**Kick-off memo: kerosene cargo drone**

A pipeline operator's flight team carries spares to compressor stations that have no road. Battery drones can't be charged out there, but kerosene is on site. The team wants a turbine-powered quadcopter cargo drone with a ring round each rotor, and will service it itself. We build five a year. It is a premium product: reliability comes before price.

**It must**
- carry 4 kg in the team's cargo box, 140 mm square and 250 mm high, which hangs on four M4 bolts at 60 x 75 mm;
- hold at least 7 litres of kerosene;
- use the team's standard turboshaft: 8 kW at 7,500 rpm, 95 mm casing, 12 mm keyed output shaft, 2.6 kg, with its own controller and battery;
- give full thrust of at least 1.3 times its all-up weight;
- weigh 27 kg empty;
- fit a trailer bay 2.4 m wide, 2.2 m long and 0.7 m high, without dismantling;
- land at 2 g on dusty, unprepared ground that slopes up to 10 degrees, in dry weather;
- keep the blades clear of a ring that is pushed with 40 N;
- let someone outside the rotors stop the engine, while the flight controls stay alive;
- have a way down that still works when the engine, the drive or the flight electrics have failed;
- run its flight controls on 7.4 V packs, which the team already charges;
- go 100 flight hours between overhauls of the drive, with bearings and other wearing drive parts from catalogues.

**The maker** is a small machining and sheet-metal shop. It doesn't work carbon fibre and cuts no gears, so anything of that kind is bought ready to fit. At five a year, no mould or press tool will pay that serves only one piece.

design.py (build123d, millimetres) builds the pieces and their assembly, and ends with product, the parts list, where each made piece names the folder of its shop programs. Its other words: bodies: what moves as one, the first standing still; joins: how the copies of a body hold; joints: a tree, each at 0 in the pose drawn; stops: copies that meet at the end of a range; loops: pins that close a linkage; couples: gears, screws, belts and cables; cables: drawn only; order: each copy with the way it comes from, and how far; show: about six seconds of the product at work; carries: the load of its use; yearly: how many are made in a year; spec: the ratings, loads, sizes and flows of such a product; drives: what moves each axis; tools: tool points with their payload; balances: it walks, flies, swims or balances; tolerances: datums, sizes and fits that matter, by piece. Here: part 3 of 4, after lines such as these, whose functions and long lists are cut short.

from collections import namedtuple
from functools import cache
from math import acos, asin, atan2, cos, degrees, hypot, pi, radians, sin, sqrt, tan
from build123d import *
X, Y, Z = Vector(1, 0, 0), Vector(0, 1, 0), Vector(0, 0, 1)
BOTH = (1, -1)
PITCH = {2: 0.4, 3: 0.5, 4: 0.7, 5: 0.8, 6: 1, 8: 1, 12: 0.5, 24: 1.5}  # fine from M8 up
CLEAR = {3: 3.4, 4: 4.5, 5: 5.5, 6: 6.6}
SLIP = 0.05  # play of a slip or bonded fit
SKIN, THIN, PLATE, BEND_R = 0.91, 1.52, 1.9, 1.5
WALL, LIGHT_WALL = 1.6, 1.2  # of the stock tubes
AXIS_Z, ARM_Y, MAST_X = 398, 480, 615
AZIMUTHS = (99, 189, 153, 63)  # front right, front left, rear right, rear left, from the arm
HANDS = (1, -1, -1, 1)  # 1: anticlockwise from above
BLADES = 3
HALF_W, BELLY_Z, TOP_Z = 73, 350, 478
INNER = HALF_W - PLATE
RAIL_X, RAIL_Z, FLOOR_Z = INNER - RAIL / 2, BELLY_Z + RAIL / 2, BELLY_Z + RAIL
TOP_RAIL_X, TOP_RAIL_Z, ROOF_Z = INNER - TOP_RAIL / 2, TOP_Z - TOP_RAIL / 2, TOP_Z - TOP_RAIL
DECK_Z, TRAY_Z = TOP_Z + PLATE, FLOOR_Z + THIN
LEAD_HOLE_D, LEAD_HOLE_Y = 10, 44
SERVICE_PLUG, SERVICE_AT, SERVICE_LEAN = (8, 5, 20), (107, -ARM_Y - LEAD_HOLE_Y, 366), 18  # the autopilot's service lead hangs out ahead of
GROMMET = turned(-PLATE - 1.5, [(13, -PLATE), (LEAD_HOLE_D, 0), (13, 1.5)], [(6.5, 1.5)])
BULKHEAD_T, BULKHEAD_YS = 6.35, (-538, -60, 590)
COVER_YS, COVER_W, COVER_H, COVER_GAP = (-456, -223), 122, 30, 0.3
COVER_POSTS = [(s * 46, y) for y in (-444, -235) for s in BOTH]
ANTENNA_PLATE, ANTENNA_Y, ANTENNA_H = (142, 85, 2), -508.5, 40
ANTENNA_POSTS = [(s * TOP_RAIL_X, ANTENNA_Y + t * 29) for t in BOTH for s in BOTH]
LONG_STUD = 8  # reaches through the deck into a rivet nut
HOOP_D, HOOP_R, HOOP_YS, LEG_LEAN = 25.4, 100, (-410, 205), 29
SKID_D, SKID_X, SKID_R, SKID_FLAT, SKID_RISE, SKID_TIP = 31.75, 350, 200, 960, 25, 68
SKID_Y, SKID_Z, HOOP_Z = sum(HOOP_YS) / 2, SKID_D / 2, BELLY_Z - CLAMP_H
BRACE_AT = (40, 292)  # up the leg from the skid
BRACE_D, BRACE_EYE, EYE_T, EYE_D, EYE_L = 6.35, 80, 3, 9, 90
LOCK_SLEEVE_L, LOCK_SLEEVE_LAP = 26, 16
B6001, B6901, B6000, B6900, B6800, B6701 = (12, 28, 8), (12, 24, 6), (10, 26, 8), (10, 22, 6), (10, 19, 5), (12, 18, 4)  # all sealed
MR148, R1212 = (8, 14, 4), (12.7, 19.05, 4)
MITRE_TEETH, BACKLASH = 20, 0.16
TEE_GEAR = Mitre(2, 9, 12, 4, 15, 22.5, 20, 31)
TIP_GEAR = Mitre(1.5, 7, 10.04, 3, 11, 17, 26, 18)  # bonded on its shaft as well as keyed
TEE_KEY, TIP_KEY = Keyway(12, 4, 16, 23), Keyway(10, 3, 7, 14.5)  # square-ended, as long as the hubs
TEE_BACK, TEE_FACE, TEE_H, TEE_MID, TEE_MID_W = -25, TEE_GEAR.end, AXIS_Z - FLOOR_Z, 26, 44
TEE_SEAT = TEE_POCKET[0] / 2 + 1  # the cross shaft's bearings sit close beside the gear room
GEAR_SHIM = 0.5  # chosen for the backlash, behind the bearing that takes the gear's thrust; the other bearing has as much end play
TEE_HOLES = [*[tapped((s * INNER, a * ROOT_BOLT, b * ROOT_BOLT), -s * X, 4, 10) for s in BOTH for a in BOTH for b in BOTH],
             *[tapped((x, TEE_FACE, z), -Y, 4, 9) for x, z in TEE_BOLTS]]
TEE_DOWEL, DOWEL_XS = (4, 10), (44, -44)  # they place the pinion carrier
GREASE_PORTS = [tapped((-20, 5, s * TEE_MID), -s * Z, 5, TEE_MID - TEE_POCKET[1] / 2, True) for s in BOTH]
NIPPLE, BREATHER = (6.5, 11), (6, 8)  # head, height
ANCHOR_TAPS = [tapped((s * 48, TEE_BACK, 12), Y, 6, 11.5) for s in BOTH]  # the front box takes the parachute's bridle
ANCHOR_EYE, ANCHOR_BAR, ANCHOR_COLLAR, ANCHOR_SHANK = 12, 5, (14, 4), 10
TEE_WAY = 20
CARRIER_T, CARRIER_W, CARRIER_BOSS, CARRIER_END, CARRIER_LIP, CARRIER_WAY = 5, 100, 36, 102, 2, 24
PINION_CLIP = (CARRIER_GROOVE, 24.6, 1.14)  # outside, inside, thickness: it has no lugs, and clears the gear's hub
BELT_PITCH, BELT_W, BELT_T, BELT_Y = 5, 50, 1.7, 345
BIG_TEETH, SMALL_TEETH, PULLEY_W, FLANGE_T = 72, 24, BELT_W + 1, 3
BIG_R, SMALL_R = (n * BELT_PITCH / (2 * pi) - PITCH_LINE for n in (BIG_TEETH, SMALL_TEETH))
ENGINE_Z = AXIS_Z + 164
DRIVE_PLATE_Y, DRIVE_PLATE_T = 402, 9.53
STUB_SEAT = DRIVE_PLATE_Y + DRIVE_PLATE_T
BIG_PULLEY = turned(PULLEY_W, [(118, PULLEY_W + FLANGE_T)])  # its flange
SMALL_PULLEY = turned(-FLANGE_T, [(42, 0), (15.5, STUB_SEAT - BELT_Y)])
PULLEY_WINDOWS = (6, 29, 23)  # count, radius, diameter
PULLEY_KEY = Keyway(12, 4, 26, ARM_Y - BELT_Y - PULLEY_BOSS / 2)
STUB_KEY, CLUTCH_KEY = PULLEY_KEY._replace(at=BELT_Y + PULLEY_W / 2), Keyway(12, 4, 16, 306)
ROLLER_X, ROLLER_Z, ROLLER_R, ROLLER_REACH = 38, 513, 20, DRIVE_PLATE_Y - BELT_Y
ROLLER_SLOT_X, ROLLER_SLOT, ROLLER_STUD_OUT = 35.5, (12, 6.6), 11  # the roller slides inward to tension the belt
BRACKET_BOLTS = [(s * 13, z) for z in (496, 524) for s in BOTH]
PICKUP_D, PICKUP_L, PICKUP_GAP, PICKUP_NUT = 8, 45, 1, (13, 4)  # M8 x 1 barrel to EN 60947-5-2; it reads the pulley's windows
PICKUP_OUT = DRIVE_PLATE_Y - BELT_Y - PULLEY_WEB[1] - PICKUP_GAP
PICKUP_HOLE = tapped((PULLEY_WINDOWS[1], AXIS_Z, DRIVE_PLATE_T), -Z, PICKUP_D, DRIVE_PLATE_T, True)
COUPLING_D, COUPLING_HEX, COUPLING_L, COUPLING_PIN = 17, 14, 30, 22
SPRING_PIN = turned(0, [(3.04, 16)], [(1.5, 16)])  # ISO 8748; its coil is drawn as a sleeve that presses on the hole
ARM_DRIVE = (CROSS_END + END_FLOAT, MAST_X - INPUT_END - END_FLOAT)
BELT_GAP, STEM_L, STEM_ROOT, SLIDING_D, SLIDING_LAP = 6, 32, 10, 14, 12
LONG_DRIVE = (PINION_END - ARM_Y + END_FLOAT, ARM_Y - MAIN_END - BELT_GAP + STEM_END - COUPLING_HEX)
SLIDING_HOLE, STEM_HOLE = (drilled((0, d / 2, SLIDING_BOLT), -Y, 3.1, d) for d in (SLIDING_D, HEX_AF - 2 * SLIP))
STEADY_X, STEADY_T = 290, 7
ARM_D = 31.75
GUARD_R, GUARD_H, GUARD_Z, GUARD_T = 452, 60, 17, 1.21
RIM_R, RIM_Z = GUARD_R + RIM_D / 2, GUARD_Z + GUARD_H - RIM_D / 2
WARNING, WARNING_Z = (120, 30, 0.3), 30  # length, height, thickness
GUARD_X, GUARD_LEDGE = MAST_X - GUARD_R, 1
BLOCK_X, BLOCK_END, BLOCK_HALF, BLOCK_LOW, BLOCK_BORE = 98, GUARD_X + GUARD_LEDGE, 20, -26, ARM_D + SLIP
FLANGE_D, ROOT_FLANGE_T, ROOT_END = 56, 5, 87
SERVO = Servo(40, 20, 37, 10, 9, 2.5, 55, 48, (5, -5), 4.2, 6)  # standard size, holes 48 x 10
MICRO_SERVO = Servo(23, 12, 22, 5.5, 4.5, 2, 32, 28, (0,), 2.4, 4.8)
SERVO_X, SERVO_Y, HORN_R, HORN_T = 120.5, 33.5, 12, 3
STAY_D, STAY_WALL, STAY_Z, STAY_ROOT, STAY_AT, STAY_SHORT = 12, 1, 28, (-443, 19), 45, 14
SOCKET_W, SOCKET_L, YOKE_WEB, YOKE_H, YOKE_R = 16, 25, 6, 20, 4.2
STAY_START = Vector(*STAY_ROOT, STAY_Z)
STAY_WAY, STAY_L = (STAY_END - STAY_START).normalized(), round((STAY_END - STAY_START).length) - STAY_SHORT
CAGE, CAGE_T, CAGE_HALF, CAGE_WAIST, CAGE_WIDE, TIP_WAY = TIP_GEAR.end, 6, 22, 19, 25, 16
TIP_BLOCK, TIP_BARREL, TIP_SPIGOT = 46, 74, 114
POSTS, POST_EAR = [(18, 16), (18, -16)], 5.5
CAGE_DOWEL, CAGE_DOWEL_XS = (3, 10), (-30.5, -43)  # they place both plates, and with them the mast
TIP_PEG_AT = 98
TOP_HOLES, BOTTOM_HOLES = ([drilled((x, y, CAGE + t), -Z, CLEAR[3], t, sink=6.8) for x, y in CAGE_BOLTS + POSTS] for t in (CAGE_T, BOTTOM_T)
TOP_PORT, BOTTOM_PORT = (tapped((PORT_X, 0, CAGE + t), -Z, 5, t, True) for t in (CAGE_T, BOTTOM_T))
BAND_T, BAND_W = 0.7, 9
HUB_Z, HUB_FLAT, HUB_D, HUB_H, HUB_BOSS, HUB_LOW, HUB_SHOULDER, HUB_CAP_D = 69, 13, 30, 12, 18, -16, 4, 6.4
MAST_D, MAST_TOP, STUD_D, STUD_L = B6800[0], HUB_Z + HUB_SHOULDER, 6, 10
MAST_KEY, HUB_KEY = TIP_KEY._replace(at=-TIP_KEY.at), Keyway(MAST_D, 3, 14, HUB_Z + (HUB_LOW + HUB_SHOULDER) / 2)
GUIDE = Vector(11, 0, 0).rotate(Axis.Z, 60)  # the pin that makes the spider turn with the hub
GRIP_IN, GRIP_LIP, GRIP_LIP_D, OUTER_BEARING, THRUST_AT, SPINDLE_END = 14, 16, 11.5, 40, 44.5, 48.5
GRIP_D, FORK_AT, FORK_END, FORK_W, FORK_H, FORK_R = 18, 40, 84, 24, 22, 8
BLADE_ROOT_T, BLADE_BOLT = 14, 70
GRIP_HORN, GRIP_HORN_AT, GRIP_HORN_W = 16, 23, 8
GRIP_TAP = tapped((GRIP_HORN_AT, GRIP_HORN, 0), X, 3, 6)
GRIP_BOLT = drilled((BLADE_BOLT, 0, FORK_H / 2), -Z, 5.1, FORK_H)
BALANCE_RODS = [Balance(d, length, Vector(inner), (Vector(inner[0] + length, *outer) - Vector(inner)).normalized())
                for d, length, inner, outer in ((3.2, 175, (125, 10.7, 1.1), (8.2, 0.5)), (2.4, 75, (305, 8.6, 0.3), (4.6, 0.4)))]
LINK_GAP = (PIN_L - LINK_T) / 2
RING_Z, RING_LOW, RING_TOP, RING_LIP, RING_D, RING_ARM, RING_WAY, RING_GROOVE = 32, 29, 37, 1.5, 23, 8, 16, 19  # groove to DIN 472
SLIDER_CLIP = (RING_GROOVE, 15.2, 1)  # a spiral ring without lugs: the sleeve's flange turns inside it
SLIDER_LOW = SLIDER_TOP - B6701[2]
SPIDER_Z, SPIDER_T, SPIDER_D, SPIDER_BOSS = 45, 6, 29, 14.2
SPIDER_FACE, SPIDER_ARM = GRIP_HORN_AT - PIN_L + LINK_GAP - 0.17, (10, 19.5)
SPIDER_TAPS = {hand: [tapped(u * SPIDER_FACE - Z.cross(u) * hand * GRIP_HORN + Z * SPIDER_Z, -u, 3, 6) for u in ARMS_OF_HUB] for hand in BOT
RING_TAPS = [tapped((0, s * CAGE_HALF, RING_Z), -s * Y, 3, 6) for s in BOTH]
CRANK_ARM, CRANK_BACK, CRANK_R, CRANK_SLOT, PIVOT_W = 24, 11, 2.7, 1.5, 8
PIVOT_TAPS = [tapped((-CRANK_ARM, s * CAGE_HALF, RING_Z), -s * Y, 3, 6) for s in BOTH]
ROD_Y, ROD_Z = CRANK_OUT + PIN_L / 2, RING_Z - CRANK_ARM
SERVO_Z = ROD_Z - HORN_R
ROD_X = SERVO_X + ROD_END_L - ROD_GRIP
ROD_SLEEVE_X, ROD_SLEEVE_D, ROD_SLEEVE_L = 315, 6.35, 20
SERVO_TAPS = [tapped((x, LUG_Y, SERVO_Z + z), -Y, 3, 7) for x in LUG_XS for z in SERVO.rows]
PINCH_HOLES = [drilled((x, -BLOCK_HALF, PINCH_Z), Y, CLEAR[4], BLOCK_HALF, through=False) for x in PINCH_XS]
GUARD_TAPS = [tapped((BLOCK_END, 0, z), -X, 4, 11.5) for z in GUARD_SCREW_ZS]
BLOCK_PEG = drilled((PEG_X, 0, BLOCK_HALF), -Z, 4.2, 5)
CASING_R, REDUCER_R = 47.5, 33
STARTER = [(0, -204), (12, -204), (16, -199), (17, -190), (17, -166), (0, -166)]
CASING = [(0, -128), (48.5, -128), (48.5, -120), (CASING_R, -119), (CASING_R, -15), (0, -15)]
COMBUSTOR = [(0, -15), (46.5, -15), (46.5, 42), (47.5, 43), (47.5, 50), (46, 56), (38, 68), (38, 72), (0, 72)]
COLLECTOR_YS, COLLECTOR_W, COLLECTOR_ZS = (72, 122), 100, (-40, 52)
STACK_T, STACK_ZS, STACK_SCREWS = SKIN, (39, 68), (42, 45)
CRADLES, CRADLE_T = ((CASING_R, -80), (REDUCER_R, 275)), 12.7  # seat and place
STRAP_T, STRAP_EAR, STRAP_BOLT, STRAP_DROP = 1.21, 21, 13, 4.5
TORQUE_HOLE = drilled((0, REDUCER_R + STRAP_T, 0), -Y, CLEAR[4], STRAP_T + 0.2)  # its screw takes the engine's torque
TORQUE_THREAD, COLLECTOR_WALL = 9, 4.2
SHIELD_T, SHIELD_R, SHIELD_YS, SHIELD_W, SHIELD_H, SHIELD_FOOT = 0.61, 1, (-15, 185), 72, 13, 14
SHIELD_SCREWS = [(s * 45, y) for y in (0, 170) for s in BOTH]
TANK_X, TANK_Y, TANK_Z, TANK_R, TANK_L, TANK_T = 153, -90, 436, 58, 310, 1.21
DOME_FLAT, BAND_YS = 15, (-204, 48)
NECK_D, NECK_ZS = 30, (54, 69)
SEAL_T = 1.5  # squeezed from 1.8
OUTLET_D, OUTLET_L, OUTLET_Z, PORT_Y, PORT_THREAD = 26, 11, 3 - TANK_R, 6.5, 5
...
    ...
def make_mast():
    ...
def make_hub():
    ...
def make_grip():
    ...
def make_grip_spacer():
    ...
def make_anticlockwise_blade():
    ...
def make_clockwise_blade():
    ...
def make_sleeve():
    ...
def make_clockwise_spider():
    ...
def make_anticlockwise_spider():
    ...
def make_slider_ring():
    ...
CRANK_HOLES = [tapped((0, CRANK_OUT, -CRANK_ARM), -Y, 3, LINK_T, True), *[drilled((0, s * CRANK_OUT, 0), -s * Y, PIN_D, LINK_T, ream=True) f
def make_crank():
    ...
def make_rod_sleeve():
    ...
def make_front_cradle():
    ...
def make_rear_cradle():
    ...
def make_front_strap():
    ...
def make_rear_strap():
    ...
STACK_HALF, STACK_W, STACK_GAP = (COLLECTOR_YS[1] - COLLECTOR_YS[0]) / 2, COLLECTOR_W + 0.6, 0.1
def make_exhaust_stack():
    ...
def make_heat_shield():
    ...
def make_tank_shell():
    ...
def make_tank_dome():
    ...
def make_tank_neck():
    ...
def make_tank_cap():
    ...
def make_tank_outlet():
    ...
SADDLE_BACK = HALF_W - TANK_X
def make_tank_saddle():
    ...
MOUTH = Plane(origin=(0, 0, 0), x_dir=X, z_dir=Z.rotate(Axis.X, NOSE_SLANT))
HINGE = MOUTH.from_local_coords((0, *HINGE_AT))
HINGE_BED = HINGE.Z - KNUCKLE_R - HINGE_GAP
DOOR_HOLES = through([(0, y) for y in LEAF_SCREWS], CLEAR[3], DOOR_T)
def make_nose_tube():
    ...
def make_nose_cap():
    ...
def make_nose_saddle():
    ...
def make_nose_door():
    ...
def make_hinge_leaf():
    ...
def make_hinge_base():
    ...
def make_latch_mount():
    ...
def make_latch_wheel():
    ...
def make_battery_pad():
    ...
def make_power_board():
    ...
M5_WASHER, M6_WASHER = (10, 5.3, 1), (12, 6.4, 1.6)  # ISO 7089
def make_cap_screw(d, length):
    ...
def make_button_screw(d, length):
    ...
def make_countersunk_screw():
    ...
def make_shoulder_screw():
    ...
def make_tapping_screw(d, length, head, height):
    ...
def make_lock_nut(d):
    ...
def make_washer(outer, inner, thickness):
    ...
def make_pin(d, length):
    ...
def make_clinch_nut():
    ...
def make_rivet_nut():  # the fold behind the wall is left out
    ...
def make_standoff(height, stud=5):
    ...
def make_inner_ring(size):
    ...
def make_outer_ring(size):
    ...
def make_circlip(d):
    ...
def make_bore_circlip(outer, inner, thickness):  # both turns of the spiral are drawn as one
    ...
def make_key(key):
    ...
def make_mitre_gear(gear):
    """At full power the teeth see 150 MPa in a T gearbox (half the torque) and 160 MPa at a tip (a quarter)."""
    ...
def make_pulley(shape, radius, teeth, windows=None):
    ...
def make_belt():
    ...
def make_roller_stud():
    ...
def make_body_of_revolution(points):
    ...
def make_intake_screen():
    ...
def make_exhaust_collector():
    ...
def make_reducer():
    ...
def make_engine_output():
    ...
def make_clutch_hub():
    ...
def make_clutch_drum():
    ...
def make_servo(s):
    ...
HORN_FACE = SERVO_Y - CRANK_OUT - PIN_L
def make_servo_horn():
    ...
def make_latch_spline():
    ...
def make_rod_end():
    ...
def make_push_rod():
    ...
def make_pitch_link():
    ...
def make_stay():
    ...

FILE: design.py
def make_anchor_eye():
    collar, height = ANCHOR_COLLAR
    with BuildPart() as part:
        rod((0, 0, 0), -Z, 6, ANCHOR_SHANK)
        rod((0, 0, 0), Z, collar, height)
        extrude(annulus(ANCHOR_EYE + 2 * ANCHOR_BAR, ANCHOR_EYE, Plane.YZ.shift_origin((0, 0, ANCHOR_EYE / 2 + ANCHOR_BAR + 1))), ANCHOR_BAR / 2, both=True)
    return part.part


@cache
def make_port_fitting(head, height):
    """A grease nipple or a breather, M5."""
    with BuildPart() as part:
        rod((0, 0, 0), -Z, 5, 4)
        extrude(hexagon(7), 3)
        rod((0, 0, 0), Z, head, height)
        fillet(part.edges().sort_by(Axis.Z)[-1], head / 3)
    return part.part


def make_whip():
    with BuildPart() as part:
        rod((0, 0, 0), -Z, WHIP_D, WHIP_L)
        fillet(part.edges().sort_by(Axis.Z)[0], WHIP_D / 3)
        rod((0, 0, 0), Z, 6, WHIP_STUD)
    return part.part


def make_standpipe():
    return plain_tube(5, 1, (-PORT_THREAD, STANDPIPE_L))


def make_clunk():
    with BuildPart() as part:
        with BuildLine() as hose:
            Line((0, 0, -PORT_THREAD), (0, 0, CLUNK_L))
            TangentArc((0, 0, CLUNK_L), (0, -2 * CLUNK_LOOP, CLUNK_L), tangent=Z)
        sweep(annulus(5, 2.5, Plane.XY.offset(-PORT_THREAD)), hose.line)
        extrude(annulus(CLUNK_D, 2.5, Plane((0, -2 * CLUNK_LOOP, 0))), CLUNK_L)
    return part.part


def make_eye_bolt():
    with BuildPart() as part:
        rod((EYE_D / 2 - 1, 0, 0), X, 3 - 0.01, EYE_L - EYE_D / 2 + 1)
        extrude(annulus(EYE_D, 4.2), EYE_T / 2, both=True)
    return part.part


def make_band(radius, width, half=0, drop=0, screw_at=0):
    """A worm-drive band round a tube, and on round a bar that is 2 x half wide and lies drop below the tube's axis."""
    with BuildPart() as part:
        with BuildSketch() as inside:
            Circle(radius)
            if half:
                angle = atan2(-drop, half) + acos(radius / hypot(half, drop))
                x, y = radius * cos(angle), radius * sin(angle)
                Polygon((-half, -drop), (half, -drop), (x, y), (-x, y), align=None)
        extrude(offset(inside.sketch, BAND_T, mode=Mode.PRIVATE), width / 2, both=True)
        size = min(radius / 3, 9) + 2
        with Locations(Rot(0, 0, screw_at)):
            add(Pos(0, radius + size / 4) * Box(2.4 * size, size, width, mode=Mode.PRIVATE))
        extrude(inside.sketch, width, both=True, mode=Mode.SUBTRACT)
    return part.part


def make_battery_strap(half, height):
    with BuildPart() as part:
        block(span(half + 1.2), span(STRAP_W / 2), (-PLATE - 1.2, height + 1.2))
        block(span(half), span(STRAP_W / 2), (-PLATE, height), Mode.SUBTRACT)
    return part.part


def make_case(size):
    with BuildPart() as part:
        Box(*size, align=(Align.CENTER, Align.CENTER, Align.MIN))
        fillet(part.edges().filter_by(Axis.Z), 2)
    return part.part


def make_footed(size, round_body=False, knob=0, across=False):
    """A unit on a foot with two screw holes; a round one lies on a narrow block."""
    length, width, height = size
    half = (width if across else length) / 2 + FOOT_OUT
    with BuildPart() as part:
        with BuildSketch():
            SlotCenterToCenter(2 * half, 9, rotation=0 if across else 90)
            with Locations(*[(s * half, 0) if across else (0, s * half) for s in BOTH]):
                Circle(CLEAR[3] / 2, mode=Mode.SUBTRACT)
        extrude(amount=FOOT_T)
        if round_body:
            block(span(4), span(length / 2), (0, height / 2))
            rod((0, -length / 2, height - width / 2), Y, width, length)
        else:
            block(span(width / 2), span(length / 2), (0, height))
        if knob:
            rod((0, 0, height - 1), Z, 6, 8)
            rod((0, 0, height + 6), Z, knob, 6)
    return part.part


def make_bubble_trap():
    with BuildPart() as part:
        rod((0, 0, 0), Z, TRAP_D, TRAP_H)
        fillet(part.edges().sort_by(Axis.Z)[-1], TRAP_D / 3)
        rod((0, 0, 0), -Z, 3, LONG_STUD)
    return part.part


def make_fuel_elbow():
    with BuildPart() as part:
        rod((0, 0, 0), -Z, 5, 5)
        extrude(hexagon(8), 4)
        rod((0, 0, 0), Z, 7, 12)
        rod((0, 0, 8), X, 6, 12)
        rod((0, 0, -5), Z, 2.5, 14, Mode.SUBTRACT)
        rod((0, 0, 8), X, 2.5, 12, Mode.SUBTRACT)
    return part.part


def make_grommet():
    return round_piece(GROMMET)


def make_speed_pickup():
    with BuildPart() as part:
        rod((0, 0, -PICKUP_OUT), Z, PICKUP_D, PICKUP_L)
    return part.part


def make_pickup_nut():
    with BuildPart() as part:
        extrude(hexagon(PICKUP_NUT[0]), PICKUP_NUT[1])
        rod((0, 0, 0), Z, PICKUP_D, PICKUP_NUT[1], Mode.SUBTRACT)
    return part.part


# ================================================================ places
def frame(turned_by, *at):
    return Location(at, (0, 0, turned_by))


HERE = [Location()]
ARMS = [frame(a, 0, y, AXIS_Z) for y in span(ARM_Y) for a in (0, 180)]
TIPS = [arm * Pos(MAST_X, 0, 0) for arm in ARMS]
ROTORS = [tip * Rot(0, 0, a) for tip, a in zip(TIPS, AZIMUTHS)]
GRIPS = [rotor * frame(360 / BLADES * j, 0, 0, HUB_Z) for rotor in ROTORS for j in range(BLADES)]
HORNS = [grip * Rot(90 + 90 * HANDS[j // BLADES], 0, 0) for j, grip in enumerate(GRIPS)]  # grips of the anticlockwise rotors are turned over
BALANCES = [[grip * facing(flipped(w.along, HANDS[j // BLADES]), flipped(w.at, HANDS[j // BLADES])) for j, grip in enumerate(GRIPS)] for w in BALANCE_RODS]
CRANKS = [tip * Pos(-CRANK_ARM, 0, RING_Z) for tip in TIPS]
WARNINGS = [tip * frame(a, 0, 0, WARNING_Z) for tip, hand in zip(TIPS, HANDS) for a in (0, -90 * hand)]  # at each ring's outer side, and at the aircraft's end
SERVOS = [arm * facing(-Y, (SERVO_X, SERVO_Y, SERVO_Z), X) for arm in ARMS]
INPUTS = [tip * facing(-X, x=Y) for tip in TIPS]
TEES = [Location((0, -ARM_Y, AXIS_Z)), Location((0, ARM_Y, AXIS_Z), (180, 0, 0))]
CROSSES = [tee * facing(X, x=Y) for tee in TEES]
HALF_TOOTH = 180 / MITRE_TEETH
PINIONS = [tee * facing(Y, x=X) * Rot(0, 0, s * HALF_TOOTH) for tee, s in zip(TEES, BOTH)]
LONG = facing(Y, (0, 0, AXIS_Z), X) * Rot(0, 0, HALF_TOOTH)
DRIVES = [(arm * facing(X, x=Y), ARM_DRIVE) for arm in ARMS] + [(LONG, LONG_DRIVE)]
COUPLINGS = [place * facing(way, (0, 0, z), X) * Pos(0, 0, -COUPLING_HEX) for place, ends in DRIVES for way, z in zip((Z, -Z), ends)]
REAR_COUPLING = COUPLINGS[-1:]
STEADIES = [place * Pos(0, 0, STEADY_X) for place, _ in DRIVES[:4]] + [LONG * Pos(0, 0, BULKHEAD_YS[1])]
ENGINE = [facing(Y, (0, 0, ENGINE_Z), Z)]
ROLLER = [facing(-Y, (ROLLER_X, DRIVE_PLATE_Y, ROLLER_Z), X)]
BRACKET = [facing(-Y, (0, STUB_SEAT + DRIVE_PLATE_T, 0), X)]
CRADLE_PLACES = [facing(-Y, (0, y, ENGINE_Z), X) for _, y in CRADLES]
STACKS = [frame(a, 0, sum(COLLECTOR_YS) / 2, ENGINE_Z) for a in (0, 180)]
HOOPS = [Pos(0, y, 0) for y in HOOP_YS]
SKIDS = [facing(up_leg(s), (s * SKID_X, SKID_Y, SKID_Z), Y.cross(up_leg(s))) for s in BOTH]
BRACE_ENDS = [(on_leg(s, BRACE_AT[0]) + shift, on_leg(-s, BRACE_AT[1]) + shift, s) for y in HOOP_YS for s in BOTH for shift in [Y * (y + s * (HOOP_D + EYE_T) / 2)]]
BRACES = [facing(b - a, (a + b) / 2, Y * s) for a, b, s in BRACE_ENDS]
EYES = [facing(Y * s, p, q - p) for a, b, s in BRACE_ENDS for p, q in ((a, b), (b, a))]
TANKS = [frame(a, s * TANK_X, TANK_Y, TANK_Z) for s, a in zip(BOTH, (0, 180))]
SADDLES = [frame(a, s * TANK_X, y, TANK_Z) for s, a in zip(BOTH, (0, 180)) for y in BAND_YS]
NOSE = [Pos(0, NOSE_Y, NOSE_Z)]
DOOR = [NOSE[0] * Location(MOUTH)]
LATCH = [facing(-Y, (0, LATCH_Y, LATCH_Z), X)]
KEEL_SCREWS = [(s * RAIL_X, y) for y in KEEL_ROW for s in BOTH]
RIVET_NUTS = [*[(facing(s * X, (s * INNER, y, z)), s, z == RAIL_Z) for s in BOTH for y, z in RAIL_SCREWS],  # place, side, in a lower rail
              *[(Pos(x, y, z), x / abs(x), z == FLOOR_Z) for points, z in ((TRAY_SCREWS + KEEL_SCREWS, FLOOR_Z), (DECK_FIXINGS, TOP_Z)) for x, y in points],
              *[(facing(-Z, (x, y, BELLY_Z)), x / abs(x), True) for x, y in PAYLOAD_SCREWS]]
# where the bearings stand
TEE_BEARINGS = [place * Pos(0, 0, z) for place in CROSSES for z in (TEE_SEAT, -TEE_SEAT - B6901[2])]
PINION_BEARINGS = [*[place * Pos(0, 0, z) for place in PINIONS for z in (TEE_FACE, CARRIER_END - B6001[2])], ENGINE[0] * Pos(0, 0, STUB_SEAT)]
INPUT_BEARINGS = [place * Pos(0, 0, CAGE) for place in INPUTS]
TIP_BEARINGS = [*[place * Pos(0, 0, TIP_SPIGOT - B6800[2]) for place in INPUTS], *[tip * Pos(0, 0, CAGE) for tip in TIPS]]
MAST_BEARINGS = [tip * Pos(0, 0, -CAGE - B6900[2]) for tip in TIPS]
SLIDER_BEARINGS = [tip * Pos(0, 0, SLIDER_LOW) for tip in TIPS]
GRIP_BEARINGS = [grip * facing(X, (x, 0, 0)) for grip in GRIPS for x in (GRIP_LIP, OUTER_BEARING)]
STEADY_BEARINGS = [place * Pos(0, 0, -R1212[2] / 2) for place in STEADIES]


def at(frames, piece, *spots):
    """A copy at each spot of each frame."""
    return [place * spot * piece for place in frames for spot in spots or HERE]


def heads(holes, lift=0):
    """Where screws bear that go into those holes through lift of other material."""
    return [facing(-h.along, h.at - h.along * lift) for h in holes]


def standing(points, z):
    return [Pos(x, y, z) for x, y in points]


def hanging(points, z):
    return [Location((x, y, z), (180, 0, 0)) for x, y in points]


if __name__ == "__main__":
    assembly = Compound(children=[
        Pos(RAIL_X, 0, RAIL_Z) * make_lower_rail(),  # Lower rail-1
        Pos(-RAIL_X, 0, RAIL_Z) * make_left_lower_rail(),  # Left lower rail-1
        *at(HERE, make_upper_rail(), *[Pos(s * TOP_RAIL_X, 0, TOP_RAIL_Z) for s in BOTH]),  # Upper rail
        *at([place for place, _, _ in RIVET_NUTS], make_rivet_nut()),  # Rivet nut
        *at(HERE, make_side_plate(), facing(X, (INNER, 0, 0), Y), facing(X, (-HALF_W, 0, 0), Y)),  # Side plate
        *at([facing(-s * X, (s * INNER, y, z)) for s in BOTH for y, z in SADDLE_NUTS], make_clinch_nut()),  # Side nut
        *at(HERE, make_button_screw(3, 10), *[facing(s * X, (s * HALF_W, y, z)) for s in BOTH for y, z in RAIL_SCREWS]),  # Rail screw
        *at(HERE, make_button_screw(3, 8), *[facing(s * X, (s * HALF_W, y, z)) for s in BOTH for y, z in EDGE_SCREWS]),  # Edge screw
        *at(HERE, make_bulkhead(), *[facing(-Y, (0, y + BULKHEAD_T / 2, 0), X) for y in BULKHEAD_YS]),  # Bulkhead
        Pos(0, 0, TOP_Z) * make_deck(),  # Deck-1
        *at(hanging(DECK_NUTS, TOP_Z), make_clinch_nut()),  # Deck nut
        *at(standing(DECK_SCREWS, DECK_Z), make_button_screw(3, 10)),  # Deck screw
        Pos(0, 0, FLOOR_Z) * make_tray(),  # Tray-1
        *at(standing(FUEL_FEET, TRAY_Z), make_clinch_nut()),  # Tray nut
        *at(standing(TRAY_SCREWS, TRAY_Z), make_button_screw(3, 10)),  # Tray screw
        Location((0, 0, BELLY_Z), (0, 180, 0)) * make_payload_cradle(),  # Payload cradle-1
        *at(hanging(PAYLOAD_SCREWS, BELLY_Z - THIN), make_button_screw(3, 10)),  # Payload screw
        Pos(0, 0, DECK_Z) * make_avionics_cover(),  # Avionics cover-1

        *at(standing(COVER_POSTS, DECK_Z), make_standoff(COVER_H)),  # Cover standoff
        *at(standing(COVER_POSTS, DECK_Z + COVER_H + SKIN), make_button_screw(3, 6)),  # Cover screw
        Pos(0, ANTENNA_Y, DECK_Z + ANTENNA_H) * make_antenna_plate(),  # Antenna plate-1
        *at(standing(ANTENNA_POSTS, DECK_Z), make_standoff(ANTENNA_H, LONG_STUD)),  # Antenna standoff
        *at(standing(ANTENNA_POSTS, DECK_Z + ANTENNA_H + ANTENNA_PLATE[2]), make_button_screw(3, 6)),  # Antenna screw

        *at(HOOPS, make_hoop()),  # Hoop
        *at(SKIDS, make_skid()),  # Skid
        *at(SKIDS, make_skid_cap(), *map(facing, SKID_WAYS, SKID_ENDS)),  # Skid cap
        *at(HOOPS, make_hoop_saddle(), *[Pos(s * RAIL_X, 0, HOOP_Z) for s in BOTH]),  # Hoop saddle
        *at(HOOPS, make_hoop_cap(), *[Location((s * RAIL_X, 0, HOOP_Z), (180, 0, 0)) for s in BOTH]),  # Hoop cap
        *at(standing([(s * RAIL_X, y) for y in CLAMP_YS for s in BOTH], BELLY_Z + WALL), make_cap_screw(4, 30)),  # Hoop screw
        *at(BRACES, make_brace_rod()),  # Brace rod
        *at(BRACES, make_lock_sleeve(), *[facing(-s * Z, (0, 0, s * (BRACE_L / 2 + LOCK_SLEEVE_L - LOCK_SLEEVE_LAP))) for s in (-1, 1)]),  # Lock sleeve
        *at(EYES, make_leg_bush(), facing(-Z, (0, 0, -EYE_T / 2))),  # Leg bush
        *at(EYES, make_eye_bolt()),  # Eye bolt
        *at(EYES, make_cap_screw(4, 35), Pos(0, 0, EYE_T / 2)),  # Brace screw
        *at(EYES, make_lock_nut(4), facing(-Z, (0, 0, -EYE_T / 2 - HOOP_D))),  # Brace nut

        *at(TEES, make_tee_housing()),  # Tee housing
        *at(TEES, make_pinion_carrier(), facing(Y, x=X)),  # Pinion carrier
        *at(TEES, make_cap_screw(4, 12), *heads(TEE_HOLES[8:], CARRIER_T)),  # Carrier screw
        *at(TEES, make_pin(*TEE_DOWEL), *[facing(-Y, (x, TEE_FACE + CARRIER_T, 0)) for x in DOWEL_XS]),  # Carrier dowel
        *at([tee * port for tee, port in zip(TEES, heads(GREASE_PORTS[::-1]))], make_port_fitting(*NIPPLE)),  # Grease nipple
        *at([tee * port for tee, port in zip(TEES, heads(GREASE_PORTS))], make_port_fitting(*BREATHER)),  # Breather
        *at(TEES[:1], make_anchor_eye(), *[facing(-Y, h.at, X) for h in ANCHOR_TAPS]),  # Anchor eye
        *at(CROSSES, make_washer(B6901[1] - 0.2, TEE_WAY, GEAR_SHIM), Pos(0, 0, TEE_SEAT + B6901[2])),  # Gear shim
        *at(CROSSES, make_cross_shaft()),  # Cross shaft
        *at(CROSSES, make_cross_spacer()),  # Cross spacer
        *at(PINIONS, make_bearing_spacer()),  # Bearing spacer
        *at(CROSSES + PINIONS, make_mitre_gear(TEE_GEAR)),  # Tee gear
        *at(CROSSES + PINIONS, make_key(TEE_KEY)),  # Tee key
        PINIONS[0] * make_pinion_shaft(),  # Pinion shaft-1
        PINIONS[1] * make_main_shaft(),  # Main shaft-1
        *at(TEE_BEARINGS, make_inner_ring(B6901)),  # Drive bearing inner
        *at(TEE_BEARINGS, make_outer_ring(B6901)),  # Drive bearing outer
        *at(PINION_BEARINGS, make_inner_ring(B6001)),  # Pinion bearing inner
        *at(PINION_BEARINGS, make_outer_ring(B6001)),  # Pinion bearing outer
        *at(PINIONS, make_bore_circlip(*PINION_CLIP), Pos(0, 0, TEE_FACE)),  # Pinion circlip
        *at([place * Pos(0, 0, CARRIER_END) for place in PINIONS] + [PINIONS[1] * Pos(0, 0, ARM_Y - BELT_Y)], make_circlip(12)),  # Drive circlip
        facing(-Y, (0, STUB_SEAT, 0), X) * make_drive_plate(),  # Drive plate-1
        BRACKET[0] * make_stub_bracket(),  # Stub bracket-1
        *at(BRACKET, make_washer(*M5_WASHER), *hanging(BRACKET_BOLTS, 0)),  # Bracket washer
        *at(BRACKET, make_cap_screw(5, 20), *hanging(BRACKET_BOLTS, -M5_WASHER[2])),  # Bracket screw
        PINIONS[1] * facing(-Z, (0, 0, ARM_Y - BELT_Y), X) * make_pulley(BIG_PULLEY, BIG_R, BIG_TEETH, PULLEY_WINDOWS),  # Large pulley-1
        ENGINE[0] * Pos(0, 0, BELT_Y) * make_pulley(SMALL_PULLEY, SMALL_R, SMALL_TEETH),  # Small pulley-1
        *at([PINIONS[1], ENGINE[0] * Pos(0, 0, STUB_KEY.at - PULLEY_KEY.at)], make_key(PULLEY_KEY)),  # Pulley key
        facing(-Y, (0, BELT_Y + (PULLEY_W + BELT_W) / 2, 0), X) * make_belt(),  # Belt-1
        ROLLER[0] * make_roller_stud(),  # Roller stud-1
        ROLLER[0] * Pos(0, 0, ROLLER_REACH - PULLEY_W) * make_washer(2 * ROLLER_R, 8.1, PULLEY_W),  # Roller-1
        ROLLER[0] * facing(-Z, (0, 0, -DRIVE_PLATE_T)) * make_washer(*M6_WASHER),  # Roller washer-1
        ROLLER[0] * facing(-Z, (0, 0, -DRIVE_PLATE_T - M6_WASHER[2])) * make_lock_nut(6),  # Roller nut-1
        facing(Y, (PICKUP_HOLE.at.X, DRIVE_PLATE_Y, AXIS_Z)) * make_speed_pickup(),  # Speed pickup-1
        facing(Y, (PICKUP_HOLE.at.X, STUB_SEAT, AXIS_Z)) * make_pickup_nut(),  # Pickup nut-1
        LONG * make_long_drive_tube(),  # Long drive tube-1
        *at([place for place, _ in DRIVES[:4]], make_arm_drive_tube()),  # Arm drive tube
        *at(COUPLINGS[:-1], make_coupling()),  # Coupling
        REAR_COUPLING[0] * make_shaft_end(),  # Shaft end-1
        *at(COUPLINGS, round_piece(SPRING_PIN), facing(X, (-8, 0, COUPLING_PIN))),  # Coupling pin
        REAR_COUPLING[0] * make_sliding_coupling(),  # Sliding coupling-1
        REAR_COUPLING[0] * facing(Y, SLIDING_HOLE.at) * make_cap_screw(3, 20),  # Coupling screw-1
        REAR_COUPLING[0] * facing(-Y, SLIDING_HOLE.at - Y * SLIDING_D) * make_lock_nut(3),  # Coupling nut-1
        *at(STEADIES, make_steady_carrier()),  # Steady carrier
        *at(STEADIES, make_steady_ring()),  # Steady ring
        *at(STEADY_BEARINGS, make_inner_ring(R1212)),  # Steady bearing inner
        *at(STEADY_BEARINGS, make_outer_ring(R1212)),  # Steady bearing outer

        ENGINE[0] * make_body_of_revolution(STARTER),  # Engine starter-1
        ENGINE[0] * make_intake_screen(),  # Engine intake screen-1
        ENGINE[0] * make_body_of_revolution(CASING),  # Engine casing-1
        ENGINE[0] * make_body_of_revolution(COMBUSTOR),  # Engine combustor-1
        ENGINE[0] * make_exhaust_collector(),  # Engine collector-1
        ENGINE[0] * make_reducer(),  # Engine gearbox-1
        ENGINE[0] * make_engine_output(),  # Engine output-1
        ENGINE[0] * make_key(CLUTCH_KEY),  # Clutch key-1
        ENGINE[0] * make_clutch_hub(),  # Clutch hub-1
        ENGINE[0] * make_clutch_drum(),  # Clutch drum-1
        CRADLE_PLACES[0] * make_front_cradle(),  # Front cradle-1
        CRADLE_PLACES[1] * make_rear_cradle(),  # Rear cradle-1
        *at(HERE, make_cap_screw(4, 10), *[facing(-Z, (x, y, TOP_Z)) for x, y in CRADLE_SCREWS]),  # Cradle screw
        CRADLE_PLACES[0] * make_front_strap(),  # Front strap-1
        CRADLE_PLACES[1] * make_rear_strap(),  # Rear strap-1
        *at(standing([(s * (r + STRAP_BOLT), y) for r, y in CRADLES for s in BOTH], ENGINE_Z - STRAP_DROP + STRAP_T), make_cap_screw(4, 8)),  # Strap screw
        CRADLE_PLACES[1] * heads([TORQUE_HOLE])[0] * make_button_screw(4, 8),  # Torque screw-1
        *at(STACKS, make_exhaust_stack()),  # Exhaust stack
        *at(STACKS, make_button_screw(3, 5), *[facing(Y, (s * STACK_SCREWS[0], STACK_HALF + STACK_T, STACK_SCREWS[1])) for s in BOTH]),  # Stack screw
        Pos(0, 0, DECK_Z) * make_heat_shield(),  # Heat shield-1
        *at(standing(SHIELD_SCREWS, DECK_Z + SHIELD_T), make_button_screw(3, 5)),  # Shield screw

        *at(ARMS, make_root_fitting(), facing(X, (HALF_W, 0, 0), Z)),  # Root fitting
        *at(ARMS, make_cap_screw(4, 16), *heads(TEE_HOLES[:4], PLATE + ROOT_FLANGE_T)),  # Root screw
        *at(ARMS, make_root_block()),  # Root block
        *at(ARMS, make_cap_screw(4, 35), *heads(PINCH_HOLES)),  # Pinch screw
        *at(ARMS, make_button_screw(4, 10), *heads([BLOCK_PEG])),  # Clocking screw
        *at(ARMS, make_arm_tube(), facing(X, (BLOCK_X, 0, 0), Z)),  # Arm tube
        *at(INPUTS, make_tip_body()),  # Tip body
        *at(TIPS, make_button_screw(3, 6), facing(-Z, (-TIP_PEG_AT, 0, -ARM_D / 2))),  # Tip screw
        *at(TIPS, make_band(ARM_D / 2, BAND_W), facing(X, (-TIP_BARREL - BAND_W / 2 - 0.5, 0, 0), Y)),  # Arm band
        *at(TIPS, make_top_plate()),  # Top plate
        *at(TIPS, make_bottom_plate(), Rot(180, 0, 0)),  # Bottom plate
        *at(TIPS, make_cage_post(), *standing(POSTS, 0)),  # Cage post
        *at(TIPS, make_countersunk_screw(), *heads(TOP_HOLES), *[Rot(180, 0, 0) * head for head in heads(BOTTOM_HOLES)]),  # Cage screw
        *at(TIPS, make_pin(*CAGE_DOWEL), *[facing(-s * Z, (x, 0, s * (CAGE + CAGE_T))) for s in BOTH for x in CAGE_DOWEL_XS]),  # Cage dowel
        *at(TIPS, make_gear_cover()),  # Gear cover
        *at(TIPS, make_port_fitting(*NIPPLE), Rot(180, 0, 0) * heads([BOTTOM_PORT])[0]),  # Grease nipple
        *at(TIPS, make_port_fitting(*BREATHER), *heads([TOP_PORT])),  # Breather
        *at(INPUTS, make_input_shaft()),  # Input shaft
        *at(INPUTS + [rotor * facing(-Z, x=X) for rotor in ROTORS], make_mitre_gear(TIP_GEAR)),  # Tip gear
        *at(INPUTS + [rotor * facing(-Z, x=X) for rotor in ROTORS], make_key(TIP_KEY)),  # Tip key
        *at(INPUTS, make_circlip(10), Pos(0, 0, TIP_SPIGOT)),  # Input circlip
        *at(TIP_BEARINGS, make_inner_ring(B6800)),  # Tip bearing inner
        *at(TIP_BEARINGS, make_outer_ring(B6800)),  # Tip bearing outer
        *at(INPUT_BEARINGS, make_inner_ring(B6000)),  # Input bearing inner
        *at(INPUT_BEARINGS, make_outer_ring(B6000)),  # Input bearing outer
        *at(MAST_BEARINGS, make_inner_ring(B6900)),  # Mast bearing inner
        *at(MAST_BEARINGS, make_outer_ring(B6900)),  # Mast bearing outer

        *at(ROTORS, make_mast()),  # Mast
        *at(ROTORS, make_hub(), Pos(0, 0, HUB_Z)),  # Hub
        *at(ROTORS, make_key(HUB_KEY)),  # Hub key
        *at(ROTORS, make_lock_nut(STUD_D), Pos(0, 0, HUB_Z + HUB_H / 2)),  # Hub nut
        *at(HORNS, make_grip()),  # Grip
        *at(GRIPS, make_grip_spacer(), facing(X)),  # Grip spacer
        *at(GRIP_BEARINGS, make_inner_ring(MR148)),  # Grip bearing inner
        *at(GRIP_BEARINGS, make_outer_ring(MR148)),  # Grip bearing outer
        *at(GRIPS, make_washer(MR148[1] - 0.1, 11, THRUST_AT - OUTER_BEARING - MR148[2]), facing(X, (OUTER_BEARING + MR148[2], 0, 0))),  # Thrust shim
        *at(GRIPS, make_washer(MR148[1], MR148[0] + 0.2, 2.6), facing(X, (THRUST_AT, 0, 0))),  # Thrust grip race
        *at(GRIPS, make_washer(MR148[1] - 0.2, MR148[0], 1.35), facing(-X, (SPINDLE_END, 0, 0))),  # Thrust spindle race
        *at(GRIPS, make_washer(12, 4.3, 1), facing(X, (SPINDLE_END, 0, 0))),  # Spindle washer
        *at(GRIPS, make_cap_screw(4, 8), facing(X, (SPINDLE_END + 1, 0, 0))),  # Spindle screw
        *at(GRIPS[:3] + GRIPS[9:], make_anticlockwise_blade()),  # Anticlockwise blade
        *at(GRIPS[3:9], make_clockwise_blade()),  # Clockwise blade
        *at(BALANCES[0], make_pin(*BALANCE_RODS[0][:2])),  # Inner balance rod
        *at(BALANCES[1], make_pin(*BALANCE_RODS[1][:2])),  # Outer balance rod
        *at(GRIPS, make_button_screw(5, 30), *heads([GRIP_BOLT])),  # Blade bolt
        *at(GRIPS, make_lock_nut(5), facing(-Z, (BLADE_BOLT, 0, -FORK_H / 2))),  # Blade nut

        *at(ROTORS, make_sleeve()),  # Sleeve
        *at(ROTORS[::3], make_anticlockwise_spider()),  # Anticlockwise spider
        *at(ROTORS[1:3], make_clockwise_spider()),  # Clockwise spider
        *at(ROTORS, make_pin(3, 28), Pos(GUIDE + Z * (SPIDER_Z - SPIDER_T / 2))),  # Guide pin
        *at(TIPS, make_slider_ring()),  # Slider ring
        *at(SLIDER_BEARINGS, make_inner_ring(B6701)),  # Slider bearing inner
        *at(SLIDER_BEARINGS, make_outer_ring(B6701)),  # Slider bearing outer
        *at(SLIDER_BEARINGS, make_bore_circlip(*SLIDER_CLIP)),  # Slider circlip
        *at([grip * facing(X, (SPIDER_FACE + LINK_GAP, -HANDS[j // BLADES] * GRIP_HORN, 0), -Z) for j, grip in enumerate(GRIPS)], make_pitch_link()),  # Pitch link
        *at(HORNS, make_shoulder_screw(), *heads([GRIP_TAP])),  # Horn screw
        *at([rotor * head for rotor, hand in zip(ROTORS, HANDS) for head in heads(SPIDER_TAPS[hand])], make_shoulder_screw()),  # Spider screw
        *at(CRANKS, make_crank()),  # Crank
        *at(TIPS, make_shoulder_screw(), *heads(PIVOT_TAPS)),  # Pivot screw
        *at(TIPS, make_shoulder_screw(), *heads(RING_TAPS)),  # Ring screw
        *at(CRANKS, make_shoulder_screw(), *heads(CRANK_HOLES[:1])),  # Crank screw
        *at(ARMS, make_rod_end(), facing(Y, (SERVO_X, ROD_Y, ROD_Z), X), facing(Y, (MAST_X - CRANK_ARM, ROD_Y, ROD_Z), -X)),  # Rod end
        *at(ARMS, make_push_rod(), facing(X, (ROD_X, ROD_Y, ROD_Z))),  # Push rod
        *at(ARMS, make_rod_sleeve(), facing(X, (ROD_SLEEVE_X, ROD_Y, ROD_Z))),  # Rod sleeve
        *at(SERVOS, make_servo(SERVO)),  # Pitch servo
        *at(SERVOS, make_servo_horn()),  # Servo horn
        *at(SERVOS, make_shoulder_screw(), Pos(0, HORN_R, HORN_FACE)),  # Rod screw
        *at(ARMS, make_cap_screw(3, 8), *heads(SERVO_TAPS, SERVO.ear_t)),  # Servo screw
        *at([*ARMS, ARMS[0] * Pos(0, -2 * LEAD_HOLE_Y, 0)], make_grommet(), facing(X, (HALF_W, LEAD_HOLE_Y, 0))),  # Grommet
        Location(SERVICE_AT, (0, 180 - SERVICE_LEAN, 0)) * make_case(SERVICE_PLUG),  # Service plug-1

        *at(TIPS, make_guard(), Pos(0, 0, GUARD_Z)),  # Guard
        *at(TIPS, make_guard_rim(), Pos(0, 0, RIM_Z)),  # Guard rim
        *at(WARNINGS, make_ring_warning()),  # Ring warning
        *at(TIPS, make_stay(), *[facing(flipped(STAY_WAY, s), flipped(STAY_START, s)) for s in BOTH]),  # Stay
        *at(TIPS, make_stay_yoke()),  # Stay yoke
        *at(TIPS, make_stay_shoe(), *[Location((0, 0, STAY_Z), (a, 0, 0)) for a in (0, 180)]),  # Stay shoe
        *at(ARMS, make_cap_screw(4, 16), *heads(GUARD_TAPS, GUARD_T + YOKE_WEB - GUARD_LEDGE)),  # Guard screw
        *at(TIPS, make_tapping_screw(2.9, 9.5, 5.5, 2.4), *[Pos(0, 0, GUARD_Z) * head for head in heads(GUARD_HOLES[2:])]),  # Shoe screw

        *at(TANKS, make_tank_shell(), facing(Y, x=Z)),  # Tank shell
        *at(TANKS, make_tank_dome(), *[facing(s * Y, (0, s * TANK_L / 2, 0)) for s in BOTH]),  # Tank dome
        *at(TANKS, make_tank_neck()),  # Tank neck
        *at(TANKS, make_washer(NECK_D + 2, 24, SEAL_T), Pos(0, 0, NECK_ZS[1])),  # Cap seal
        *at(TANKS, make_tank_cap(), Pos(0, 0, NECK_ZS[1] + SEAL_T)),  # Tank cap
        *at(TANKS, make_tank_outlet(), facing(-Z, (0, 0, OUTLET_Z), X)),  # Tank outlet
        *at(TANKS, make_fuel_elbow(), *[facing(-Z, (0, y, OUTLET_Z - OUTLET_L), -X) for y in span(PORT_Y)]),  # Fuel elbow
        *at(TANKS, make_clunk(), Pos(0, -PORT_Y, OUTLET_Z)),  # Clunk hose
        *at(TANKS, make_standpipe(), Pos(0, PORT_Y, OUTLET_Z)),  # Standpipe
        *at(SADDLES, make_tank_saddle()),  # Tank saddle

        *at(SADDLES, make_cap_screw(3, 8), *[facing(X, (SADDLE_BACK + SADDLE_FOOT, y, z)) for y, z in SADDLE_BOLTS]),  # Saddle screw
        *at(SADDLES, make_band(TANK_R, BAND_W, SADDLE_H / 2, -SADDLE_BACK - SADDLE_GROOVE, screw_at=135), facing(Y, x=Z)),  # Tank band

        NOSE[0] * make_nose_tube(),  # Nose tube-1
        NOSE[0] * facing(Y, (0, NOSE_L, 0), X) * make_nose_cap(),  # Nose cap-1
        NOSE[0] * facing(-Y, (0, NOSE_L, 0)) * make_pin(PARACHUTE_D, PARACHUTE_L),  # Parachute-1
        Location() * make_nose_saddle(),  # Nose saddle-1
        *at(standing(KEEL_SCREWS, FLOOR_Z + KEEL_FOOT), make_cap_screw(3, 12)),  # Keel screw
        *at([facing(-Y, (0, y, NOSE_Z), X) for y in NOSE_BAND_YS], make_band(NOSE_R, NOSE_BAND_W, KEEL_HALF, NOSE_Z - KEEL_Z)),  # Nose band
        DOOR[0] * make_nose_door(),  # Nose door-1
        DOOR[0] * make_hinge_leaf(),  # Hinge leaf-1
        *at(DOOR, make_button_screw(3, 10), *heads(DOOR_HOLES, LEAF_T)),  # Leaf screw
        *at(DOOR, make_lock_nut(3), *[facing(-Z, (0, y, 0)) for y in LEAF_SCREWS]),  # Leaf nut
        NOSE[0] * make_hinge_base(),  # Hinge base-1
        *at(NOSE, make_button_screw(3, 12), *standing([(0, y) for y in HINGE_SCREWS], WALL - NOSE_R + SLIP)),  # Hinge screw
        *at(NOSE, make_lock_nut(3), *hanging([(0, y) for y in HINGE_SCREWS], HINGE_BED - HINGE_FLOOR + HINGE_NUT_ROOM[1])),  # Hinge nut
        NOSE[0] * facing(X, HINGE - X * HINGE_W / 2) * make_pin(3, HINGE_W),  # Hinge pin-1
        Pos(0, LATCH_Y, LATCH_Z) * make_latch_mount(),  # Latch mount-1
        LATCH[0] * make_servo(MICRO_SERVO),  # Latch servo-1
        LATCH[0] * make_latch_spline(),  # Latch spline-1
        LATCH[0] * make_latch_wheel(),  # Latch wheel-1
        LATCH[0] * Pos(0, 0, WHEEL_LIFT + WHEEL_T) * make_cap_screw(2, 6),  # Wheel screw-1
        *at(LATCH, make_tapping_screw(2.2, 6.5, 4.2, 1.8), *[Pos(MICRO_SERVO.offset + s * MICRO_SERVO.pitch / 2, 0, -MICRO_SERVO.ear) for s in BOTH]),  # Latch screw

        Pos(0, BOARD_Y, DECK_Z + BOARD_H) * make_power_board(),  # Power board-1
        *at(standing(BOARD_POSTS, DECK_Z), make_standoff(BOARD_H)),  # Board standoff
        *at(standing(BOARD_POSTS, DECK_Z + BOARD_H + BOARD[2]), make_button_screw(3, 5)),  # Board screw
        Pos(AUTOPILOT_AT) * make_case(AUTOPILOT),  # Autopilot-1
        Pos(RADIO_AT) * make_case(RADIO),  # Radio-1
        Pos(*WHIP_AT, FLOOR_Z) * make_whip(),  # Whip antenna-1
        Pos(*WHIP_AT, TRAY_Z) * make_lock_nut(6),  # Whip nut-1
        Pos(0, ANTENNA_Y, DECK_Z) * make_pin(RECEIVER_D, RECEIVER_H),  # Satellite receiver-1
        Pos(CONTROLLER_AT) * make_footed(CONTROLLER, across=True),  # Engine controller-1
        Pos(STOP_AT) * make_footed(STOP, knob=18),  # Stop switch-1
        Pos(LANYARD_AT) * make_footed(STOP, knob=14),  # Lanyard switch-1
        Pos(CORD_X, 0, CORD_Z) * make_cord_tube(),  # Cord tube-1
        *at(standing(CORD_SCREWS, TOP_Z), make_rivet_nut()),  # Cord nut
        *at(standing(CORD_SCREWS, DECK_Z), make_button_screw(3, 10)),  # Cord screw
        facing(Y, (CORD_X, CORD_YS[1], CORD_Z)) * round_piece(STOP_HANDLE),  # Stop handle-1
        Pos(MASTER_AT) * make_footed(STOP, knob=10),  # Master switch-1
        Pos(FUSE_AT) * make_footed(FUSE),  # Engine fuse-1
        *at(standing(CONTROLLER_FEET, DECK_Z + FOOT_T), make_cap_screw(3, 6)),  # Controller screw
        *at(standing(RAIL_FEET, DECK_Z + FOOT_T), make_cap_screw(3, 12)),  # Rail unit screw
        Pos(TRAP_AT) * make_bubble_trap(),  # Bubble trap-1
        Location(COCK_AT, (180, 0, 0)) * make_footed(COCK, knob=12),  # Fuel cock-1
        Location(FILTER_AT, (180, 0, 0)) * make_footed(FILTER, True),  # Fuel filter-1
        Location(PUMP_AT, (180, 0, 0)) * make_footed(PUMP, True),  # Fuel pump-1
        Location(SOLENOID_AT, (180, 0, 0)) * make_footed(SOLENOID),  # Fuel solenoid-1
        *at(hanging(FUEL_FEET, FLOOR_Z - FOOT_T), make_cap_screw(3, 6)),  # Tray unit screw
        *at(standing(PACKS, DECK_Z), make_battery_pad()),  # Battery pad
        Pos(*PACKS[0], DECK_Z + PAD_T) * make_case(ENGINE_BATTERY),  # Engine battery-1
        *at([Pos(*PACKS[1], DECK_Z + PAD_T)], make_case(FLIGHT_BATTERY), *[Pos(s * FLIGHT_BATTERY[0] / 2, 0, 0) for s in BOTH]),  # Flight battery
        Pos(*PACKS[0], DECK_Z) * make_battery_strap(PACK_HALF[0], PAD_T + ENGINE_BATTERY[2]),  # Engine battery strap-1
        Pos(*PACKS[1], DECK_Z) * make_battery_strap(PACK_HALF[1], PAD_T + FLIGHT_BATTERY[2]),  # Flight battery strap-1
    ])


# ================================================================ the product
def of(name, k=0, per=1):
    """The names of the k-th set of per copies."""
    return [f"{name}-{k * per + j + 1}" for j in range(per)]


def one(name, k=0):
    return f"{name}-{k + 1}"


def every(name, count):
    return of(name, 0, count)


def rings(name, k):
    return [one(name + " inner", k), one(name + " outer", k)]


def point(place, *p):
    return [round(v, 3) for v in (place * Pos(*p)).position]


def way(place, direction):
    return [round(v, 5) for v in (place * Pos(direction)).position - place.position]


def put(copies, direction, travel, place=Location()):
    return {"put": [copies] if isinstance(copies, str) else copies, "from": way(place, direction), "travel": travel}


def first(copy):
    return {"put": [copy]}


def group(name, *steps):
    return {"group": name, "steps": list(steps)}


def opened(*copies, how="opened"):
    return {"put": list(copies), "in_place": how}


AL, HARD_AL, SOFT_AL, BEND_AL = "aluminium 6061-T6", "aluminium 7075-T6", "aluminium 5052-H32", "aluminium 6061-T4"
STEEL, STAINLESS, LAMINATE, NYLON, NYLON_BAR = "alloy steel 42CrMo4", "stainless steel 304", "phenolic laminate", "PA12", "PA6"
BLACK, CARBON, GREY, RED, BRIGHT, ANODISED = "#161618 paint", "#2a2b2e paint", "#565b63 paint", "#c4170c paint", "aluminium", "#161618 anodised"
MADE = [
    (AL, ANODISED, ["Lower rail", "Upper rail", "Side plate", "Deck", "Tray", "Bulkhead", "Hoop saddle", "Hoop cap", "Brace rod", "Lock sleeve", "Tee housing", "Pinion carrier", "Drive plate",
                 "Tip body", "Top plate", "Bottom plate", "Cage post", "Front cradle", "Rear cradle", "Stub bracket", "Stay yoke"]),
    (AL, CARBON, ["Arm tube", "Nose tube"]),
    (AL, "#404144 paint", ["Nose door"]),
    (AL, "#404144 anodised", ["Root block"]),
    (STEEL, "blackened steel", ["Long drive tube"]),
    (AL, BRIGHT, ["Arm drive tube", "Leg bush"]),
    (AL, "#9c1a10 paint", ["Tank neck", "Tank cap", "Tank outlet"]),
    (SOFT_AL, "#9c1a10 paint", ["Tank shell", "Tank dome"]),
    (SOFT_AL, RED, ["Guard"]),
    (BEND_AL, RED, ["Guard rim"]),
    (SOFT_AL, ANODISED, ["Payload cradle"]),
    (SOFT_AL, "#4c4d4c paint", ["Avionics cover"]),
    (BEND_AL, GREY, ["Hoop", "Skid"]),
    (HARD_AL, BRIGHT, ["Root fitting", "Cross spacer", "Bearing spacer", "Grip spacer", "Steady carrier"]),
    (HARD_AL, ANODISED, ["Grip", "Anticlockwise spider", "Clockwise spider", "Slider ring"]),
    (STEEL, "blackened steel", ["Cross shaft", "Pinion shaft", "Main shaft", "Input shaft", "Mast", "Coupling", "Shaft end", "Sliding coupling"]),
    (STEEL, "zinc steel", ["Hub"]),
    (STAINLESS, "stainless steel", ["Front strap", "Rear strap", "Heat shield", "Crank"]),
    (STAINLESS, "#7d6c55 metal", ["Exhaust stack"]),
    ("phosphor bronze", "bronze", ["Sleeve"]),
    (LAMINATE, CARBON, ["Anticlockwise blade", "Clockwise blade"]),
    (LAMINATE, "#dcb43c plastic", ["Antenna plate"]),
    (NYLON_BAR, "#565b63 plastic", ["Skid cap"]),
    (NYLON_BAR, "white plastic", ["Rod sleeve"]),
    ("rubber NBR", "black rubber", ["Battery pad"]),
    (NYLON, "black plastic", ["Stay shoe", "Nose cap", "Nose saddle", "Hinge leaf", "Hinge base", "Latch mount"]),
    (NYLON, "white plastic", ["Latch wheel"]),
    (NYLON, "#8f9188 plastic", ["Tank saddle"]),
    ("FR4", "green", ["Power board"]),
    (AL, ANODISED, ["Left lower rail", "Cord tube"]),
    ("copolyester", "clear", ["Gear cover"]),
]
STANDARD = {
    "ISO7380 M3x5": ["Stack screw", "Shield screw", "Board screw"],
    "ISO7380 M3x6": ["Cover screw", "Antenna screw", "Tip screw"], "ISO7380 M3x8": ["Edge screw"],
    "ISO7380 M3x10": ["Rail screw", "Deck screw", "Tray screw", "Payload screw", "Leaf screw", "Cord screw"], "ISO7380 M3x12": ["Hinge screw"],
    "ISO7380 M4x8": ["Torque screw"], "ISO7380 M4x10": ["Clocking screw"], "ISO7380 M5x30": ["Blade bolt"], "ISO10642 M3x12": ["Cage screw"],
    "ISO4762 M2x6": ["Wheel screw"], "ISO4762 M3x6": ["Tray unit screw", "Controller screw"], "ISO4762 M3x8": ["Servo screw", "Saddle screw"],
    "ISO4762 M3x12": ["Keel screw", "Rail unit screw"], "ISO4762 M3x20": ["Coupling screw"], "CLINCH M3": ["Side nut", "Deck nut", "Tray nut"],
    "ISO4762 M4x8": ["Strap screw", "Spindle screw"], "ISO4762 M4x10": ["Cradle screw"], "ISO4762 M4x12": ["Carrier screw"],
    "ISO4762 M4x16": ["Root screw", "Guard screw"], "ISO4762 M4x35": ["Brace screw", "Pinch screw"], "ISO4762 M4x30": ["Hoop screw"], "ISO4762 M5x20": ["Bracket screw"],
    "ISO10511 M3": ["Leaf nut", "Hinge nut", "Coupling nut"], "ISO10511 M4": ["Brace nut"], "ISO7040 M5": ["Blade nut"], "ISO7040 M6": ["Roller nut", "Hub nut", "Whip nut"],
    "ISO7089 M5": ["Bracket washer"], "ISO7089 M6": ["Roller washer"],
    "ISO2338 3x10": ["Cage dowel"], "ISO2338 4x10": ["Carrier dowel"], "ISO2338 3x28": ["Guide pin"], "ISO2338 3x22": ["Hinge pin"],
    "TAPPING 2.9x9.5": ["Shoe screw"], "TAPPING 2.2x6.5": ["Latch screw"],
    **{f"BEARING {size}": [f"{name} bearing inner", f"{name} bearing outer"] for name, size in (("Pinion", 6001), ("Drive", 6901), ("Input", 6000), ("Mast", 6900), ("Tip", 6800))},
}


def thread(male, d, start, end):
    return {"male": male, "d": d, "pitch": PITCH[d], "from": list(start), "to": list(end)}


def bought(what, material, finish, grams=None, *threads, **more):
    return {"bought": what, "material": material, "finish": finish, **({"grams": grams} if grams else {}), **({"threads": list(threads)} if threads else {}), **more}


def steel(what, *threads, **more):
    return bought(what, "steel", "steel", None, *threads, **more)


def standoff(height, stud=5):
    return bought(f"hexagon standoff M3 x {height}, male and female", "aluminium", BRIGHT, None, thread(True, 3, (0, 0, 0), (0, 0, -stud)), thread(False, 3, (0, 0, height), (0, 0, height - min(height - 0.8, 7))))


TURBINE = "gas turbine motor, turboshaft 8 kW at 7500 rpm, with starter"
CLUTCH = "centrifugal clutch 60 mm with sprag freewheel, 15 N m"
PITCH_SERVO, LATCH_SERVO = "digital servo 7.4 V 3.5 N m, standard size, with horn", "micro servo 7.4 V 0.3 N m"
ROLLER_UNIT, THRUST = "belt tension roller 40 x 51 on its stud, ball bearings", "thrust ball bearing F8-14M 8 x 14 x 4"
BALANCE_NAMES = ("Inner balance rod", "Outer balance rod")
UNITS = {
    "Engine starter": bought(TURBINE, "aluminium", BLACK, 110),
    "Engine intake screen": bought(TURBINE, "stainless steel", "#b9b7ac paint", 60),
    "Engine casing": bought(TURBINE, "aluminium", BRIGHT, 720),
    "Engine combustor": bought(TURBINE, "stainless steel", "bronze", 520),
    "Engine collector": bought(TURBINE, "stainless steel", "#7d6c55 metal", 380, *[thread(False, 3, (STACK_SCREWS[1], s * STACK_SCREWS[0], y), (STACK_SCREWS[1], s * STACK_SCREWS[0], y + t * COLLECTOR_WALL)) for s in BOTH for y, t in zip(COLLECTOR_YS, BOTH)]),
    "Engine gearbox": bought(TURBINE, "aluminium", BLACK, 760, thread(False, 4, *[(REDUCER_R - x, 0, CRADLES[1][1]) for x in (0, TORQUE_THREAD)])),
    "Engine output": bought(TURBINE, "steel", "steel", 50),
    "Clutch hub": bought(CLUTCH, "steel", "steel", 170), "Clutch drum": bought(CLUTCH, "steel", "blackened steel", 230),
    "Belt": bought("toothed belt 580-5M-50, high-power grade, 12 kW on 24 teeth at 7500 rpm", "rubber", "black rubber", 110),
    "Roller stud": steel(ROLLER_UNIT, thread(True, 6, (0, 0, -DRIVE_PLATE_T + 2), (0, 0, -DRIVE_PLATE_T - ROLLER_STUD_OUT))), "Roller": bought(ROLLER_UNIT, "steel", "steel", 170),
    "Large pulley": bought("timing pulley HTD 72-5M-50, hard anodised, six web holes, bore 12 with keyway", HARD_AL, BRIGHT),
    "Small pulley": bought("timing pulley HTD 24-5M-50, hard anodised, bore 12 with keyway", HARD_AL, BRIGHT),
    "Speed pickup": bought("inductive proximity sensor M8 x 1, 2 mm on all metals, 5 to 30 V", "stainless steel", "stainless steel", None, thread(True, PICKUP_D, (0, 0, -PICKUP_OUT), (0, 0, PICKUP_L - PICKUP_OUT))),
    "Pickup nut": steel("thin nut ISO 8675 M8 x 1", thread(False, PICKUP_D, (0, 0, 0), (0, 0, PICKUP_NUT[1]))),
    "Coupling pin": bought("coiled spring pin ISO 8748 3 x 16, heavy duty", "spring steel", "blackened steel"),
    "Gear shim": steel("shim washer 20 x 24, from a set of 0.1 to 0.9"),
    "Grease nipple": steel("grease nipple M5", thread(True, 5, (0, 0, 0), (0, 0, -4))),
    "Breather": bought("sintered breather plug M5", "brass", "brass", None, thread(True, 5, (0, 0, 0), (0, 0, -4))),
    "Anchor eye": steel("forged eye bolt M6 x 10, eye 12, breaks at 10 kN", thread(True, 6, (0, 0, 0), (0, 0, -ANCHOR_SHANK))),
    **{name: bought(f"mitre gear module {gear.module}, {MITRE_TEETH} teeth, case-hardened 60 HRC, bore {gear.bore:.0f} with keyway", "case-hardening steel 16MnCr5", "steel")
       for name, gear in (("Tee gear", TEE_GEAR), ("Tip gear", TIP_GEAR))},
    **{name: steel(f"parallel key ISO 773 form B {k.width} x {k.width} x {k.length}") for name, k in (("Tee key", TEE_KEY), ("Tip key", TIP_KEY), ("Hub key", HUB_KEY), ("Pulley key", PULLEY_KEY), ("Clutch key", CLUTCH_KEY))},
    "Drive circlip": bought("circlip DIN 471 12 x 1", "spring steel", "blackened steel", flexible=True), "Input circlip": bought("circlip DIN 471 10 x 1", "spring steel", "blackened steel", flexible=True),
